**Product:** an unshielded Category 5e patch cord, about 0.9 m long, with an RJ45 plug at each end.

**Who needs it**
- Technicians who link patch panels to switches in crowded racks, and office users who link a wall outlet to a computer.
- Cords are often drawn backwards out of a bundle. Broken latches are the main complaint.

**Targets**
- 2,000,000 cords a year.
- 0.8 to 1.0 m nose to nose; 35 g at most.
- Ports sit side by side at 14 mm. The stiff part of each end is 26 mm long at most.
- Class D to 100 MHz, 100 ohms. Pairs untwisted over 13 mm at most.
- Power over Ethernet: 30 W at 50 to 57 V, 0.3 A a contact.
- A plugged-in cord holds a 50 N pull.
- One thumb releases it with 10 N or less; a 30 N push does no harm.
- It draws back through cords 5 to 7 mm thick without catching.
- 2,500 matings; indoors, -10 to 60 °C.
- Plastic mouldings to V-0, cable to CM.
- Wire order can be checked by eye in the finished plug.
- Room for a printed mark 20 mm long, within 100 mm of one plug.

**Must fit: RJ45 jack, IEC 60603-7**
- Body 11.68 x 6.60 mm (±0.10) for the first 12.4 mm; the opening is 11.9 x 6.8.
- Eight contacts at 1.02 mm pitch, 6.02 ±0.13 mm from the latch side.
- Latch 6.1 mm wide up to shoulders 5.89 mm behind the body's front, then 3.25 mm wide.
- The jack's ledges reach 1.76 mm above the body.
- Nose 6.1 mm wide, at most 2.34 mm ahead of the front.
- Straight-through wiring to T568A.

**Our shop**
- We mould, stamp and crimp connectors. We don't make cable.
- Our moulds don't fill long walls under 1 mm.

The designer's answer:

## What the rack asks of a plug

The jack fixes the front of the plug: its section, contacts and latch shoulders. The open questions are how eight wires reach the contacts, what holds the cable, and how a latch can be easy to press yet hard to snag.

Three loads matter. A 50 N pull on the cord passes from jacket to housing, then through the latch to the jack. A thumb may push the latch with 30 N. A bundle drags over the latch from behind. No contact carries more than 0.3 A.

## No boot behind the plug

A boot with a hood over the latch is the usual guard against snagging. If it grips the cable for only 5 mm behind the plug, the stiff end grows from 22.9 to 27.9 mm, over the 26 allowed. Sleeved over the body with 1 mm walls, it is 13.7 mm wide and leaves 0.3 mm between ports. So the housing guards its own latch, and the bare plug is 11.68 mm wide.

## The cable

We buy a 5.5 mm cable with four twisted pairs of 24 AWG stranded copper in a PVC jacket rated CM. Strands stand the flexing of a patch cord. The eight conductors hold 8 x 0.205 mm² x 910 mm x 0.0089 g/mm³ = 13 g of copper. With 22 AWG that becomes 21 g, and the 31 g cord would reach 39 g.

At full power four wires carry 0.3 A each. At about 0.08 ohm a wire they lose 4 x 0.3² x 0.08 = 0.03 W; with the contacts, about 0.04 W.

## Eight wires at a pitch too small for them

A 0.95 mm wire needs a passage of about 1.06 mm, but the contacts are 1.02 mm apart. In one row the passages would run into each other. Two rows 1.05 mm apart put neighbours 1.46 mm between centres and leave 0.40 mm of plastic at the passages' narrow ends.

The rows call for two blade lengths, 2.9 and 3.9 mm. With one length, the contact edges would differ by 1.05 mm against a tolerance of ±0.13.

The passages start 16.7 mm inside the plug, too deep to aim loose wires at. A load bar is therefore threaded on the wires first. Its guides repeat the two rows, and its shelf butts the jacket's end. The jacket ends 12.5 mm behind the body's front and the blades are centred at 2 mm, so the wires run free of the jacket for 10.5 mm, and about 11 mm along the outer ones.

## Contact without stripping

Each blade is 0.38 mm phosphor bronze. Two tines, coined to 0.06 mm at the edge, pierce the insulation and part the strands, reaching 0.4 mm past the wire's centre. The head lands on the floor of its groove, which sets the contact height. Barbs bite 0.15 mm into each end of the slot.

There are two pairs of barbs, 0.95 mm apart. The lower pair alone holds a blade part-way in, with its tines just clear of the passage, so housings can be loaded with blades before they meet a cable.

## Holding the jacket

The blades must not carry the cord's pull, which would drag them through the strands. Glue would add a cure to every plug. Instead an anchor bar is moulded in a window of the housing, on a hinge 0.35 mm thick. The crimp press swings it 41 degrees into the jacket.

Its toe leaves 2.4 mm to the roof. Two layers of wires and two 0.5 mm jacket walls stack to 2.9 mm, so the cable is squeezed by 0.5 mm. The heel snaps 0.3 mm over a ledge and can't swing back.

With the toe 2.63 mm above the hinge and the heel 4.45 mm behind it, a 50 N pull loads the ledge with 50 x 2.63 / 4.45 = 30 N. Over 0.3 x 7.4 mm that is 13 MPa. The hinge carries 50 / (7.4 x 0.35) = 19 MPa of tension, besides the bend it was set to.

The round jacket and two 1 mm walls need 7.5 mm of height, more than the jack admits. The cable's mouth and the anchor bar therefore lie behind 12.4 mm, where the body may grow, and the rear is 7.92 mm high. The step up to it stands at 12.9 mm, because the fillet at its foot starts 0.5 mm ahead of it; with the step at 12.4 the body would be too high from 11.9 on. The wall between step and window is 1 mm thick, the least that our moulds fill, so the step also sets the place of the window, anchor bar and ledge.

## A latch that sheds cords

A plain tongue rising at 19 degrees to the thumb's place would end with about 4.9 mm open beneath its tip. A 5 mm cord drawn against it would wedge there. We turn the tongue down again: nose, thin leaf, shoulders, lever, crest 5.3 mm above the body, and a tail. Behind the tail a ramped guard 2.2 mm high lifts a passing cord onto the arch.

A tail that rested on the body from the start would make the arch bend through the whole stroke, and the arch would have to be thinner. Ours hangs 2.7 mm clear. The latch first turns lightly until the tail lands; then the thumb flattens the arch. The shoulders go from 2.7 to about 1.5 mm high, below the 1.76 mm ledges.

The leaf is 0.4 mm thick. A 1 mm leaf would suit our moulds but be about 16 times as stiff, since stiffness goes with the cube. Instead, thick beads cross the underside and break the thin lengths into short ones that fill. A stop under the crest and two posts under the lever take any harder push.

## Moulding, stamping, crimping

The housing is clear V-0 polycarbonate: tough enough for the latch, and the wire colours show through. At four million a year a mould with slides pays. Its halves part along the latch's centreline and draw sideways, which frees the space under the arch. A rear slide forms the cavity and passages; another forms the grooves, slots and window. The body's outside, the latch and the cavity have half a degree of draft, and the body's top and bottom share theirs about the 6.60 mm height.

The load bar is the same plastic, from a straight-pull mould. The blades come from a progressive die and are plated afterwards with nickel and gold, because the jack's spring wipes a cut edge.

The label is a bought 24 x 27 mm film. The cable is 17.3 mm round, so the film goes about one and a half times round and sticks to itself.

## Order of assembly

1. Preload eight blades in each housing.
2. Cut and strip the cable, fan the pairs in T568A order, thread on the load bars and trim the wires.
3. Push on the housings until each load bar meets the cavity's front wall.
4. Crimp: blades and anchor bar go home in one stroke.
5. Gauge the contact height; test wiring, crosstalk and return loss.
6. Wrap on the label, coil and bag.

## Check against the brief

- **Jack fit:** met. The drafted body is 6.55 to 6.65 mm high and 11.68 wide; contacts at 6.02; shoulders at 5.89; nose 1.4 ahead. The fillet at the rear step starts at 12.9 - 0.5 = 12.4 mm, with nothing to spare.
- **T568A wiring:** met, pin to like pin.
- **2,000,000 a year:** the moulds, die and crimp press are chosen for it; their output is to be tested.
- **Port pitch and stiff length:** met, 2.3 mm between plugs and 22.9 mm long.
- **Length and mass:** met, 0.91 m within 0.8 to 1.0, and 31 g against 35.
- **Untwisted length:** met, about 11 mm to the blades and 12 to the wires' ends, of the 13 allowed. **Class D and 100 ohms:** to be tested.
- **Power:** the blade's shank carries 0.3 A over 0.49 mm²; contact heating to be tested.
- **50 N pull:** to be tested. The leaf, 0.37 mm thick on average after draft, is pressed at 50 / (6.1 x 0.37) = 22 MPa, but we estimate that it buckles at 56 N if the shoulders pivot freely. That margin is thin, and heat and an off-centre pull reduce it. Both must be worked out before the mould is cut, and the leaf thickened or shortened if it would buckle below 50 N.
- **Release and 30 N push:** to be tested; release is estimated at 6 N with friction.
- **2,500 matings:** to be tested. Peak strain is estimated at 2.3 percent, above the 1.2 percent from which polycarbonate springs back fully. The latch may therefore take a set, and this stays open: the arch must be reshaped to spread its bend, or its stroke cut, until the strain is below 1.2 percent, while the arch still fills and the pressed shoulders still pass below the 1.76 mm ledges.
- **Snagging:** to be tested. The 1.4 mm gap between tail and guard shuts out cords, but not thin ties.
- **-10 to 60 °C:** to be tested, above all the latch's set when warm.
- **CM and visible wire order:** met by the materials chosen. **V-0:** to be tested. The polycarbonate is a V-0 grade, but such a rating depends on thickness, and the latch's leaf is only 0.4 mm, the anchor bar's hinge 0.35. We must buy a grade rated V-0 that thin.
- **Mark:** met, 24 mm long and starting 34 mm behind one plug.
- **Our moulds:** to be tested, with little to spare. Longer thin lengths in the arch or deeper contact grooves would not fill, and the posts' feet must match the crest's stop within 0.03 mm, so the first mouldings must be measured and the mould corrected to suit.

design.py (build123d, millimetres) builds the pieces and their assembly, and ends with product, the parts list, where each made piece names the folder of its shop programs. Its other words: bodies: what moves as one, the first standing still; joins: how the copies of a body hold; flexible: thin and springy; stops: copies that meet at the end of a range; cables: drawn only; order: each copy with the way it comes from, and how far; show: about six seconds of the product at work; stands: false if it is held, hung or bolted down; mounted: what a wall, door or bench holds; set: formed after fitting; in_place: wound, tied or threaded where it sits; limbs: a latch, tab or flap that bends as part of its piece; yearly: how many are made in a year; spec: the ratings, loads, sizes and flows of such a product; tools: tool points with their payload.

FILE: design.py
from math import cos, radians, sin, tan

from build123d import *


# In a plug's own frame y runs back from the body's front, and z = 0 is the latch side.
# Mating face: RJ45 (8P8C) plug to IEC 60603-7
WIDTH, PITCH, LATCH_W, LEVER_W, SHOULDER_Y = 11.68, 1.02, 6.1, 3.25, 5.89
HEIGHT, CRIMP_HEIGHT, GROOVE_W, SHOULDER_Z = 6.6, 6.02, 0.56, 2.7
PINS = range(1, 9)

# Housing
LENGTH, NOSE, STEP_Y, RAMP_Y, EDGE_R = 21.5, 1.4, 12.9, 9, 0.4  # the fillet at the step starts 0.5 ahead of it
REAR_HEIGHT, NOSE_TOP, NOSE_BOTTOM, LEAD_IN_R, STEP_R, DRAFT = 7.92, 1.4, -2, 1.2, 0.55, 0.5
CAVITY_W, CAVITY_Y, ROOF, GUIDE_FLOOR, JACKET_FLOOR = 9.5, 4.8, 1, -5.45, -5.6
MOUTH_L, MOUTH_TOP, MOUTH_BOTTOM = 1.5, -0.7, -6.7  # a funnel that takes the round cable and presses it oval
ROW_Z, STAGGER, PASSAGE_D, FUNNEL_D, WIRE_TIP_Y = -3, 1.05, 1.06, 1.25, 1.05  # two rows of wire passages
GROOVE_L, GROOVE_Z, GROOVE_LEAD, SLOT_W = 3.55, -5.7, 0.3, 0.4
SLOPE = tan(radians(DRAFT))

# Anti-snag latch: an arch from the nose over the crest, down to a guard on the body's rear
CREST_Y, GUARD_Y, GUARD_W, SHOULDER_R = 14.2, 19, 5, 0.25
LEAF_L, RAMP_L, LEAF_ANGLE, LEVER_ANGLE, TAIL_ANGLE, CREST_R = 3.9, 1.8, 9, 19, 34, 2
ROOT_Y, ROOT_R, GUSSET_Y, GUSSET_R = -0.3, 0.35, 0.2, 0.6  # the nose widens into the body, to take a pull on the shoulders
LEAF_T, LEVER_T, LATCH_T = 0.4, 0.65, 1.2  # of the leaf, of the lever as it nears the crest, and of shoulders and tail
LEAF_BEADS, LEVER_BEADS, BEAD_R = [2], [1.6], 0.3  # places along each; beads on the underside let the thin arch fill
FOOT_Z, GUARD_Z = 2.7, 3  # the tail drops in front of the guard; one that slid on the body would have to be thinner
# A thumb turns the latch until its tail lands, then flattens the arch onto its stops: the shoulders are then 1.5 high
LATCH_TURN, STOP_Z, STOP_L = 8.8, 2.6, 1.1
POSTS, POST_L = [(3.8, 1.85), (6, 2.25)], 1.1  # place along the lever and height; they land with the stop, so that a hard push doesn't sag the lever

# Anchor bar and its window
HINGE_Y, HINGE_Z, HINGE_L, HINGE_T = 14.6, -6.1, 1, 0.35
BAR_L, BAR_T, BAR_W, BAR_TURN, NECK_L, NECK_T, LEG_T = 4, 1.2, 7.4, 41, 1, 0.5, 1.45
WINDOW_W, LEDGE_Y, LEDGE_Z, LOCK = 8.6, 18.9, -6, 0.3

# Blades, from 0.015 in strip
BLADE_T, BLADE_Y, HEAD_L, HEAD_R = 0.38, 2, 2.8, 0.25
BARB, BARB_H, BARB_PITCH = 0.18, 0.55, 0.95  # the lower pair holds a preloaded blade clear of its passage
TINE_H, TINE_PITCH, TINE_PAST, COIN_L, EDGE_T = 0.75, 0.9, 0.4, 0.5, 0.06  # coined to an edge that parts the strands
SHANK_L = 1.3  # short, so that the webs between the slots fill
SLOT_L = SHANK_L + 0.06  # as moulded, 0.3 less than across the barbs
TRACK_L, TRACK_H = SHANK_L + 2 * BARB - 0.08, 1.7  # as ploughed by the barbs, still gripping them

# Load bar
GUIDE_Y, GUIDE_D, GUIDE_LEAD, SHELF_T, PLAY = 7.2, 1.1, 0.45, 1, 0.1

# Cable: a bought unit; its four twisted pairs join pin to like pin, and are drawn where the jacket is stripped
CABLE_D, JACKET_Y, ROUND_Y = 5.5, 12.5, 26
WIRE_D, AXIS_Z = 0.95, -3.45
# y, width and height of the jacket, which spreads in the plug
OVALS = [(JACKET_Y, 6.8, 4.2), (17.5, 7.2, 4.4), (20, 6.3, 4.8), (LENGTH, 6, 5.1), (ROUND_Y, CABLE_D, CABLE_D)]
# x and z of each wire halfway through the fan and at the jacket, where the pairs lie together
FAN = {1: ((-3.3, -2.6), (-1.8, -2.5)), 2: ((-2.2, -3.3), (-1.8, -3.5)),
       3: ((-1.2, -3.8), (-0.5, -3.8)), 6: ((1.3, -3.4), (0.5, -3.8)),
       4: ((-0.6, -2.4), (-0.5, -2.4)), 5: ((0.3, -3), (0.5, -2.4)),
       7: ((2.3, -2.7), (1.8, -2.5)), 8: ((3.2, -3.4), (1.8, -3.5))}

# Label
LABEL_L, LABEL_AT, LABEL_WAY = 24, Vector(72, -31.5, 8.3), Vector(-1, -20, -1).normalized()
LABEL_T = 0.07  # film and adhesive; it goes one and a half times round, and sticks to itself

# Lay of the cord: left leg, one and a half turns clockwise (radius and height every 30 degrees), right leg
PLUGS = [Pos(-70.5, -115.5, REAR_HEIGHT), Pos(70, -111, REAR_HEIGHT)]
LOW, HIGH = 2.8, 8.4  # the second turn lies on the first
LEFT_LEG = [(-72, -65, 3.6), (-71.5, -35, LOW)]
COIL = [(73, LOW), (72, LOW), (71.5, LOW), (71.5, LOW), (72, LOW), (71.5, LOW),
        (72.5, LOW), (74, LOW), (74, 3.2), (72, 4.2), (73.5, 6), (75.5, 8),
        (73, HIGH), (72, HIGH), (71.5, HIGH), (71.5, HIGH), (72, HIGH), (71.5, HIGH), (72.5, HIGH)]


def pin_place(pin):
    """x and z of a wire's passage: odd pins in the row near the contacts, even pins in the far one."""
    return (pin - 4.5) * PITCH, ROW_Z + STAGGER / 2 * (-1) ** pin


def across(y):
    """The plane across the plug at y: its sketches are in x and z, and it faces the nose."""
    return Plane.XZ.offset(-y)


def outline(corners):
    """A polygon from the two coordinates and the radius of each corner."""
    with BuildSketch() as sketch:
        Polygon(*[(x, y) for x, y, r in corners], align=None)
        for x, y, r in corners:
            if r:
                fillet(sketch.vertices().sort_by_distance((x, y))[0], r)
    return sketch.sketch


def cavity_width(y):
    return CAVITY_W - 2 * SLOPE * (LENGTH - y)


def roof_z(y):
    return -ROOF - SLOPE * (LENGTH - y)


def make_cavity():
    """The room for jacket and load bar, and eight blind passages for the wire ends."""
    bar_floor = HINGE_Z + HINGE_T / 2
    floors = [(CAVITY_Y, GUIDE_FLOOR), (RAMP_Y, GUIDE_FLOOR - 0.05), (JACKET_Y, JACKET_FLOOR), (HINGE_Y - HINGE_L / 2, bar_floor),
              (HINGE_Y + BAR_L, bar_floor), (LEDGE_Y, LEDGE_Z), (LENGTH - MOUTH_L, LEDGE_Z - 0.05)]
    with BuildPart() as cavity:
        for y, roof, floor in [*[(y, roof_z(y), floor) for y, floor in floors], (LENGTH, MOUTH_TOP, MOUTH_BOTTOM)]:
            with BuildSketch(across(y)), Locations((0, (roof + floor) / 2)):
                RectangleRounded(cavity_width(y), roof - floor, EDGE_R)
        loft(ruled=True)
        with BuildSketch(across(WIRE_TIP_Y)), Locations(*map(pin_place, PINS)):
            Circle(PASSAGE_D / 2)
        extrude(amount=WIRE_TIP_Y - CAVITY_Y, taper=-DRAFT)
        with BuildSketch(across(CAVITY_Y)), Locations(*map(pin_place, PINS)):
            Circle(FUNNEL_D / 2)
        extrude(amount=FUNNEL_D / 2, taper=20)
    return cavity.part


def make_slots(crimped):
    """Grooves for the jack's springs, blade slots through to the wires, and the anchor bar's window. The barbs plough their own tracks."""
    from_back = (Align.CENTER, Align.MAX, Align.MAX)
    with BuildPart() as slots:
        for x, z in map(pin_place, PINS):
            with BuildSketch(Plane.YZ.offset(x)):
                Polygon((-GROOVE_LEAD, -REAR_HEIGHT), (GROOVE_L, -REAR_HEIGHT), (GROOVE_L, GROOVE_Z),
                        (1.5 * GROOVE_LEAD, GROOVE_Z), (-GROOVE_LEAD, GROOVE_Z + 1.5 * GROOVE_LEAD), align=None)
            extrude(amount=GROOVE_W / 2, both=True)
            with Locations((x, BLADE_Y + SLOT_L / 2, z)):
                Box(SLOT_W, SLOT_L, z - GROOVE_Z, align=from_back)
            if crimped:
                with Locations((x, BLADE_Y + TRACK_L / 2, GROOVE_Z + TRACK_H)):
                    Box(SLOT_W, TRACK_L, TRACK_H, align=from_back)
        with BuildSketch(Plane.YZ):
            front = HINGE_Y - HINGE_L / 2
            Polygon((front - 0.1, -REAR_HEIGHT), (LEDGE_Y + 0.6, -REAR_HEIGHT), (LEDGE_Y, LEDGE_Z - HINGE_T),
                    (LEDGE_Y, GUIDE_FLOOR), (front, GUIDE_FLOOR), (front, HINGE_Z - HINGE_T / 2), align=None)
        extrude(amount=WINDOW_W / 2, both=True)
    return slots.part


def make_anchor_bar(turn=BAR_TURN):
    """An elbow that swings on its hinge and sinks into the jacket. Its neck lets the leg spring past the ledge, on which the notched heel then stands."""
    top, neck = HINGE_T / 2, BAR_L - LEG_T - NECK_L
    notch = Vector(LEDGE_Y - HINGE_Y, LEDGE_Z - HINGE_Z)
    heel = [(notch + step).rotate(Axis.Z, -BAR_TURN) for step in ((0, -HINGE_T), (0, 0), (LOCK, 0))]
    with BuildPart() as bar:
        with BuildSketch(Plane.YZ), Locations(Location((HINGE_Y, HINGE_Z), turn)):
            Circle(HINGE_T / 2)
            add(outline([(0, top, 0), (0, -top, 0), (HINGE_L / 2, -top, 0), (HINGE_L / 2 + 0.05, top - BAR_T, 0), (neck - 0.05, top - BAR_T, 0),
                         (neck, top - NECK_T, 0.25), (BAR_L - LEG_T, top - NECK_T, 0.25), (BAR_L - LEG_T + 0.05, heel[0].Y, 0),
                         *[(corner.X, corner.Y, 0) for corner in heel], (BAR_L, top, 0.25)]))
        extrude(amount=BAR_W / 2, both=True)
    return bar.part


def latch_side():
    """The arch from the side: nose, leaf, shoulders, lever with its posts, crest with a stop under it, tail, and the beads."""
    leaf, lever = Location((ROOT_Y, NOSE_TOP), LEAF_ANGLE), Location((SHOULDER_Y, SHOULDER_Z), LEVER_ANGLE)
    lever_l = (CREST_Y - SHOULDER_Y) / cos(radians(LEVER_ANGLE))
    tail = lever * Pos(lever_l, 0) * Rot(0, 0, -LEVER_ANGLE - TAIL_ANGLE)
    tail_l = (tail.position.Y - FOOT_Z) / sin(radians(TAIL_ANGLE))

    def on(line, along, depth, radius=0):
        point = (line * Pos(along, -depth)).position
        return point.X, point.Y, radius

    def under_lever(along):
        return on(lever, along, LEAF_T + (LEVER_T - LEAF_T) * along / (lever_l - STOP_L), BEAD_R)

    posts = []
    for along, height in POSTS:
        front, back = along - POST_L / 2, along + POST_L / 2
        posts += [under_lever(front), on(lever, front, height, EDGE_R), on(lever, back, height, EDGE_R), under_lever(back)]
    stop = under_lever(lever_l - STOP_L), on(tail, LATCH_T, LATCH_T, BEAD_R)
    with BuildSketch() as side:
        add(outline([(-NOSE, NOSE_TOP, EDGE_R), (-NOSE, NOSE_BOTTOM, EDGE_R), (NOSE, NOSE_BOTTOM, 0), (NOSE, 0, 0), (GUSSET_Y, 0, GUSSET_R),
                     on(leaf, -0.2, LEAF_T, ROOT_R), on(leaf, LEAF_L - 0.1, LEAF_T, BEAD_R), on(leaf, LEAF_L, LATCH_T, BEAD_R),
                     on(lever, -0.2, LATCH_T, BEAD_R), under_lever(0), *posts,
                     stop[0], (stop[0][0], STOP_Z, EDGE_R), (stop[1][0], STOP_Z, EDGE_R), stop[1],
                     on(tail, tail_l - LATCH_T / tan(radians(TAIL_ANGLE)), LATCH_T, 1), on(tail, tail_l, 0, SHOULDER_R),
                     on(tail, 0, 0, CREST_R), on(lever, -RAMP_L, 0, CREST_R), on(leaf, 0, 0)]))
        for line, beads in ((leaf, LEAF_BEADS), (lever, LEVER_BEADS)):
            for along in beads:
                with Locations(line * Location((along, -LATCH_T / 2), 90)):
                    Circle(LATCH_T / 2 - 0.02)
                fillet(side.vertices(Select.LAST), BEAD_R)
    return side.sketch


def make_latch():
    """The arch, narrowed behind its shoulders, and the guard that lifts a passing cord onto it."""
    with BuildPart() as latch:
        with BuildSketch(Plane.YZ):
            add(latch_side())
        extrude(amount=LATCH_W / 2, both=True, taper=DRAFT)
        with BuildSketch(), Locations((LEVER_W / 2, SHOULDER_Y)):
            RectangleRounded(LATCH_W, LENGTH, SHOULDER_R, align=Align.MIN)
            mirror(about=Plane.YZ)
        extrude(amount=REAR_HEIGHT, mode=Mode.SUBTRACT)
        with BuildSketch(Plane.YZ):
            add(outline([(GUARD_Y, -0.2, 0), (LENGTH, -0.2, 0), (GUARD_Y, GUARD_Z, EDGE_R)]))
        extrude(amount=GUARD_W / 2, both=True, taper=DRAFT)
    return latch.part


def make_plug_housing(crimped=True):
    """As crimped, or as moulded. The draft of its top and bottom is shared about the standard's height."""
    bottom = -HEIGHT - SLOPE * WIDTH / 2
    with BuildPart() as housing:
        with BuildSketch(Plane.YZ) as side:
            Polygon((0, 0), (0, bottom), (STEP_Y, bottom), (STEP_Y + 0.1, -REAR_HEIGHT), (LENGTH, -REAR_HEIGHT), (LENGTH, 0), align=None)
            fillet(side.vertices().sort_by_distance((0, bottom))[0], LEAD_IN_R)
            fillet(side.vertices().filter_by(lambda v: v.X >= STEP_Y and v.Y <= -HEIGHT), STEP_R)
        extrude(amount=WIDTH / 2, both=True, taper=DRAFT)
        fillet(housing.faces().filter_by(Axis.X).edges(), EDGE_R)
        add(make_latch())
        add([make_cavity(), make_slots(crimped)], mode=Mode.SUBTRACT)
        with Locations((0, HINGE_Y, HINGE_Z)):
            Box(BAR_W, HINGE_L, HINGE_T, align=(Align.CENTER, Align.MAX, Align.CENTER))
        add(make_anchor_bar(BAR_TURN if crimped else 0))
    return housing.part


def make_load_bar():
    """Eight staggered guides with funnels, and a shelf that leads the wires to them and butts the jacket's end."""
    top, bottom = roof_z(CAVITY_Y) - PLAY, GUIDE_FLOOR + PLAY
    with BuildPart() as bar:
        with BuildSketch(across(CAVITY_Y)), Locations((0, (top + bottom) / 2)):
            RectangleRounded(cavity_width(CAVITY_Y) - 2 * PLAY, top - bottom, EDGE_R)
        extrude(amount=CAVITY_Y - JACKET_Y, taper=-DRAFT)
        with BuildSketch(Plane.YZ):
            Polygon((GUIDE_Y, 0), (GUIDE_Y, bottom + SHELF_T), (JACKET_Y, bottom + SHELF_T - SLOPE * (JACKET_Y - GUIDE_Y)), (JACKET_Y, 0), align=None)
        extrude(amount=WIDTH, both=True, mode=Mode.SUBTRACT)
        with BuildSketch(across(CAVITY_Y)), Locations(*map(pin_place, PINS)):
            Circle(GUIDE_D / 2)
        extrude(amount=CAVITY_Y - GUIDE_Y, taper=-DRAFT, mode=Mode.SUBTRACT)
        with BuildSketch(across(GUIDE_Y - GUIDE_LEAD)), Locations(*map(pin_place, PINS)):
            Circle(GUIDE_D / 2)
        extrude(amount=-GUIDE_LEAD, taper=-30, mode=Mode.SUBTRACT)
    return bar.part


def tine_tip(pin):
    return CRIMP_HEIGHT + pin_place(pin)[1] + TINE_PAST


def blade_corners(pin):
    """x, y and radius round a blade: the contact edge on y = 0, head, two pairs of barbs, and two pointed tines."""
    head, side, tip = CRIMP_HEIGHT + GROOVE_Z, SHANK_L / 2, tine_tip(pin)
    barbs = [corner for y in (head + 0.32, head + 0.32 + BARB_PITCH)
             for corner in ((side, y, 0), (side + BARB, y + 0.03, 0), (side + BARB, y + 0.23, 0), (side, y + BARB_H, 0))]
    half = [(HEAD_L / 2, 0, HEAD_R), (HEAD_L / 2, head, 0), (side, head, 0), *barbs, (side, tip - TINE_H, 0), (TINE_PITCH / 2, tip, 0)]
    return [*half, (0, tip - TINE_H - 0.2, 0.16), *[(-x, y, r) for x, y, r in reversed(half)]]


def make_blade(pin):
    tip = tine_tip(pin)
    with BuildPart() as blade:
        with BuildSketch():
            add(outline(blade_corners(pin)))
        extrude(amount=BLADE_T)
        with BuildSketch(Plane.YZ.shift_origin((0, tip, BLADE_T / 2))):
            Polygon((0, EDGE_T / 2), (0, BLADE_T / 2), (-COIN_L, BLADE_T / 2), align=None)
            mirror(about=Plane.XZ)
        extrude(amount=HEAD_L, both=True, mode=Mode.SUBTRACT)
    return blade.part


def make_short_blade():
    return make_blade(1)


def make_long_blade():
    return make_blade(2)


def blade_place(pin):
    return Plane.YZ.location * Pos(BLADE_Y, -CRIMP_HEIGHT, pin_place(pin)[0] - BLADE_T / 2)


def make_wire(pin):
    """One wire's end, from its passage back to the jacket, pierced by its blade."""
    (x, z), (mid, mouth) = pin_place(pin), FAN[pin]
    with BuildPart() as wire:
        with BuildLine():
            tip = Line((x, WIRE_TIP_Y, z), (x, GUIDE_Y, z))
            Spline(tip @ 1, (mid[0], (GUIDE_Y + JACKET_Y) / 2, mid[1]), (mouth[0], JACKET_Y, mouth[1]), tangents=(tip % 1, tip % 1))
        with BuildSketch(across(WIRE_TIP_Y)), Locations((x, z)):
            Circle(WIRE_D / 2)
        sweep()
        add(blade_place(pin) * make_blade(pin), mode=Mode.SUBTRACT)
    return wire.part


def make_jacket_end():
    """The cable's end, squeezed oval in the plug and pinched against the roof by the anchor bar."""
    with BuildPart() as jacket:
        for y, width, height in OVALS:
            with BuildSketch(across(y)), Locations((0, AXIS_Z)):
                Ellipse(width / 2, height / 2)
        loft(ruled=True)
        add(make_anchor_bar(), mode=Mode.SUBTRACT)
    return jacket.solids().sort_by(SortBy.VOLUME)[-1]


def cable_run():
    """Points and directions along the cable, from one jacket end round the coil and through the label to the other."""
    left, right = [plug.position + (0, ROUND_Y, AXIS_Z) for plug in PLUGS]
    coil = [(-r * cos(radians(30 * k)), r * sin(radians(30 * k)), z) for k, (r, z) in enumerate(COIL)]
    axis = Spline(left, *LEFT_LEG, *coil, LABEL_AT, tangents=((0, 1, 0), LABEL_WAY), tangent_scalars=(1, 1))
    count = 2 * len(COIL)
    return [*[(axis @ (k / count), axis % (k / count)) for k in range(count + 1)],
            (LABEL_AT + LABEL_WAY * LABEL_L, LABEL_WAY), (right, (0, -1, 0))]


def make_label():
    """Wrapped round z: a whole turn, and the half turn that laps it."""
    with BuildPart() as label:
        with BuildSketch():
            Circle(CABLE_D / 2 + 2 * LABEL_T)
            split(bisect_by=Plane.YZ)
            Circle(CABLE_D / 2 + LABEL_T)
            Circle(CABLE_D / 2, mode=Mode.SUBTRACT)
        extrude(amount=LABEL_L)
    return label.part


if __name__ == "__main__":
    housing, load_bar, short_blade, long_blade = make_plug_housing(), make_load_bar(), make_short_blade(), make_long_blade()
    jacket_end, wire = make_jacket_end(), {pin: make_wire(pin) for pin in PINS}
    seam_down = Plane(LABEL_AT, LABEL_WAY.cross(LABEL_WAY.cross(Vector(0, 0, 1))), LABEL_WAY).location
    assembly = Compound(children=[
        *[plug * jacket_end for plug in PLUGS],  # Jacket end
        *[plug * wire[1] for plug in PLUGS],  # White-green wire
        *[plug * wire[2] for plug in PLUGS],  # Green wire
        *[plug * wire[3] for plug in PLUGS],  # White-orange wire
        *[plug * wire[4] for plug in PLUGS],  # Blue wire
        *[plug * wire[5] for plug in PLUGS],  # White-blue wire
        *[plug * wire[6] for plug in PLUGS],  # Orange wire
        *[plug * wire[7] for plug in PLUGS],  # White-brown wire
        *[plug * wire[8] for plug in PLUGS],  # Brown wire
        *[plug * load_bar for plug in PLUGS],  # Load bar
        *[plug * housing for plug in PLUGS],  # Plug housing
        *[plug * blade_place(pin) * short_blade for plug in PLUGS for pin in PINS[::2]],  # Short blade
        *[plug * blade_place(pin) * long_blade for plug in PLUGS for pin in PINS[1::2]],  # Long blade
        seam_down * make_label(),  # Label-1
    ])

CABLE = "Cat 5e U/UTP patch cable, 4 x 2 x 24 AWG stranded, PVC CM, 0.91 m, 27 g"
VIOLET = "#7b5aa6 plastic"
# Pins 1 to 8, wired to T568A at both ends
WIRES = {"White-green wire": "#a9d3ad", "Green wire": "#2f9f4a", "White-orange wire": "#eec3a0", "Blue wire": "#2f5fb6",
         "White-blue wire": "#b4c3e6", "Orange wire": "#e07a2b", "White-brown wire": "#d8b3a0", "Brown wire": "#9a4e30"}
LATCHES = {1: "left latch", 2: "right latch"}


def blade_copy(end, pin):
    return f"{'Short' if pin % 2 else 'Long'} blade-{4 * (end - 1) + (pin + 1) // 2}"


product = {
    "name": "Cat 5e UTP patch cord",
    "yearly": 2000000,
    "pieces": {
        "Jacket end": {"bought": CABLE, "material": "PVC", "finish": VIOLET, "grams": 0.3},
        **{name: {"bought": CABLE, "material": "copper", "finish": f"{colour} plastic", "grams": 0.03} for name, colour in WIRES.items()},
        "Plug housing": {"folder": "plug_housing", "material": "PC V0", "finish": "clear", "set": True},
        "Load bar": {"folder": "load_bar", "material": "PC V0", "finish": "clear"},
        "Short blade": {"folder": "short_blade", "material": "phosphor bronze", "finish": "gold"},
        "Long blade": {"folder": "long_blade", "material": "phosphor bronze", "finish": "gold"},
        "Label": {"bought": "self-adhesive wrap-round cable label, white polyester, 24 x 27", "material": "PET", "finish": "white plastic", "grams": 0.06, "flexible": True},
    },
    "bodies": {"cord": ["Plug housing-1", "Plug housing-2"]},  # the cord is limp, and each plug moves by itself

    "joins": [
        *[[f"Plug housing-{end}", f"Jacket end-{end}", "crimp"] for end in LATCHES],
        *[[blade_copy(end, pin), f"Plug housing-{end}", "press"] for end in LATCHES for pin in PINS],
        # The coined tines pierce the insulation and wedge among the strands; nothing closes round the wire
        *[[blade_copy(end, pin), f"{name}-{end}", "crimp"] for end in LATCHES for pin, name in zip(PINS, WIRES)],
    ],

    "limbs": [{"name": latch, "of": f"Plug housing-{end}", "box": [[-LATCH_W, GUSSET_Y, 0.3], [LATCH_W, GUARD_Y - 0.2, REAR_HEIGHT]],
               "at": PLUGS[end - 1].position + (0, GUSSET_Y, NOSE_TOP - LEAF_T / 2), "axis": [-1, 0, 0], "range": [0, LATCH_TURN]}
              for end, latch in LATCHES.items()],
    "stops": [{"joint": latch, "at": LATCH_TURN, "between": [latch, f"Plug housing-{end}"]} for end, latch in LATCHES.items()],
    "cables": [{"d": CABLE_D, "finish": VIOLET, "through": [["cord", point, way] for point, way in cable_run()]}],
    "order": [
        {"put": [f"{name}-{end}" for name in ("Jacket end", *WIRES) for end in LATCHES]},
        {"put": ["Load bar-1", "Load bar-2"], "from": [0, -1, 0], "travel": 15},
        {"put": ["Plug housing-1", "Plug housing-2"], "from": [0, -1, 0], "travel": 25},
        {"put": [blade_copy(end, pin) for end in LATCHES for pin in PINS], "from": [0, 0, -1], "travel": 6},
        {"put": ["Label-1"], "in_place": "wound"},
    ],
    "show": [{"move": {latch: turn for latch in LATCHES.values()}, "seconds": 1.5} for turn in (LATCH_TURN, 0, LATCH_TURN, 0)],
    # In service each plug is only latched in a jack, and the cord hangs between them
    "stands": False, "mounted": ["Plug housing-1", "Plug housing-2"],
    "spec": {
        "mates": [[f"Plug housing-{end}", "RJ45 plug"] for end in LATCHES],
        "swap": {"pull": [0, 1, 0], "grip": "Plug housing-1", "release": "left latch", "tools": False},
        "amps": {"Short blade-1": 0.3, "Long blade-1": 0.3},  # IEEE 802.3at: 0.6 A a pair
        "loads": [{"joint": "left latch", "newtons": 30},
                  {"on": "Plug housing-1", "newtons": 50, "way": [0, -1, 0],
                   "at": PLUGS[0].position + (LEVER_W / 2 + 0.7, SHOULDER_Y, SHOULDER_Z - LATCH_T / 2)},
                  {"on": "Jacket end-1", "newtons": 50, "way": [0, 1, 0]}],
        "volts": 57,
        "watts": 0.04,  # its own loss while it passes 30 W
        "grams": 31,  # with the run of cable between the plugs
    },
}
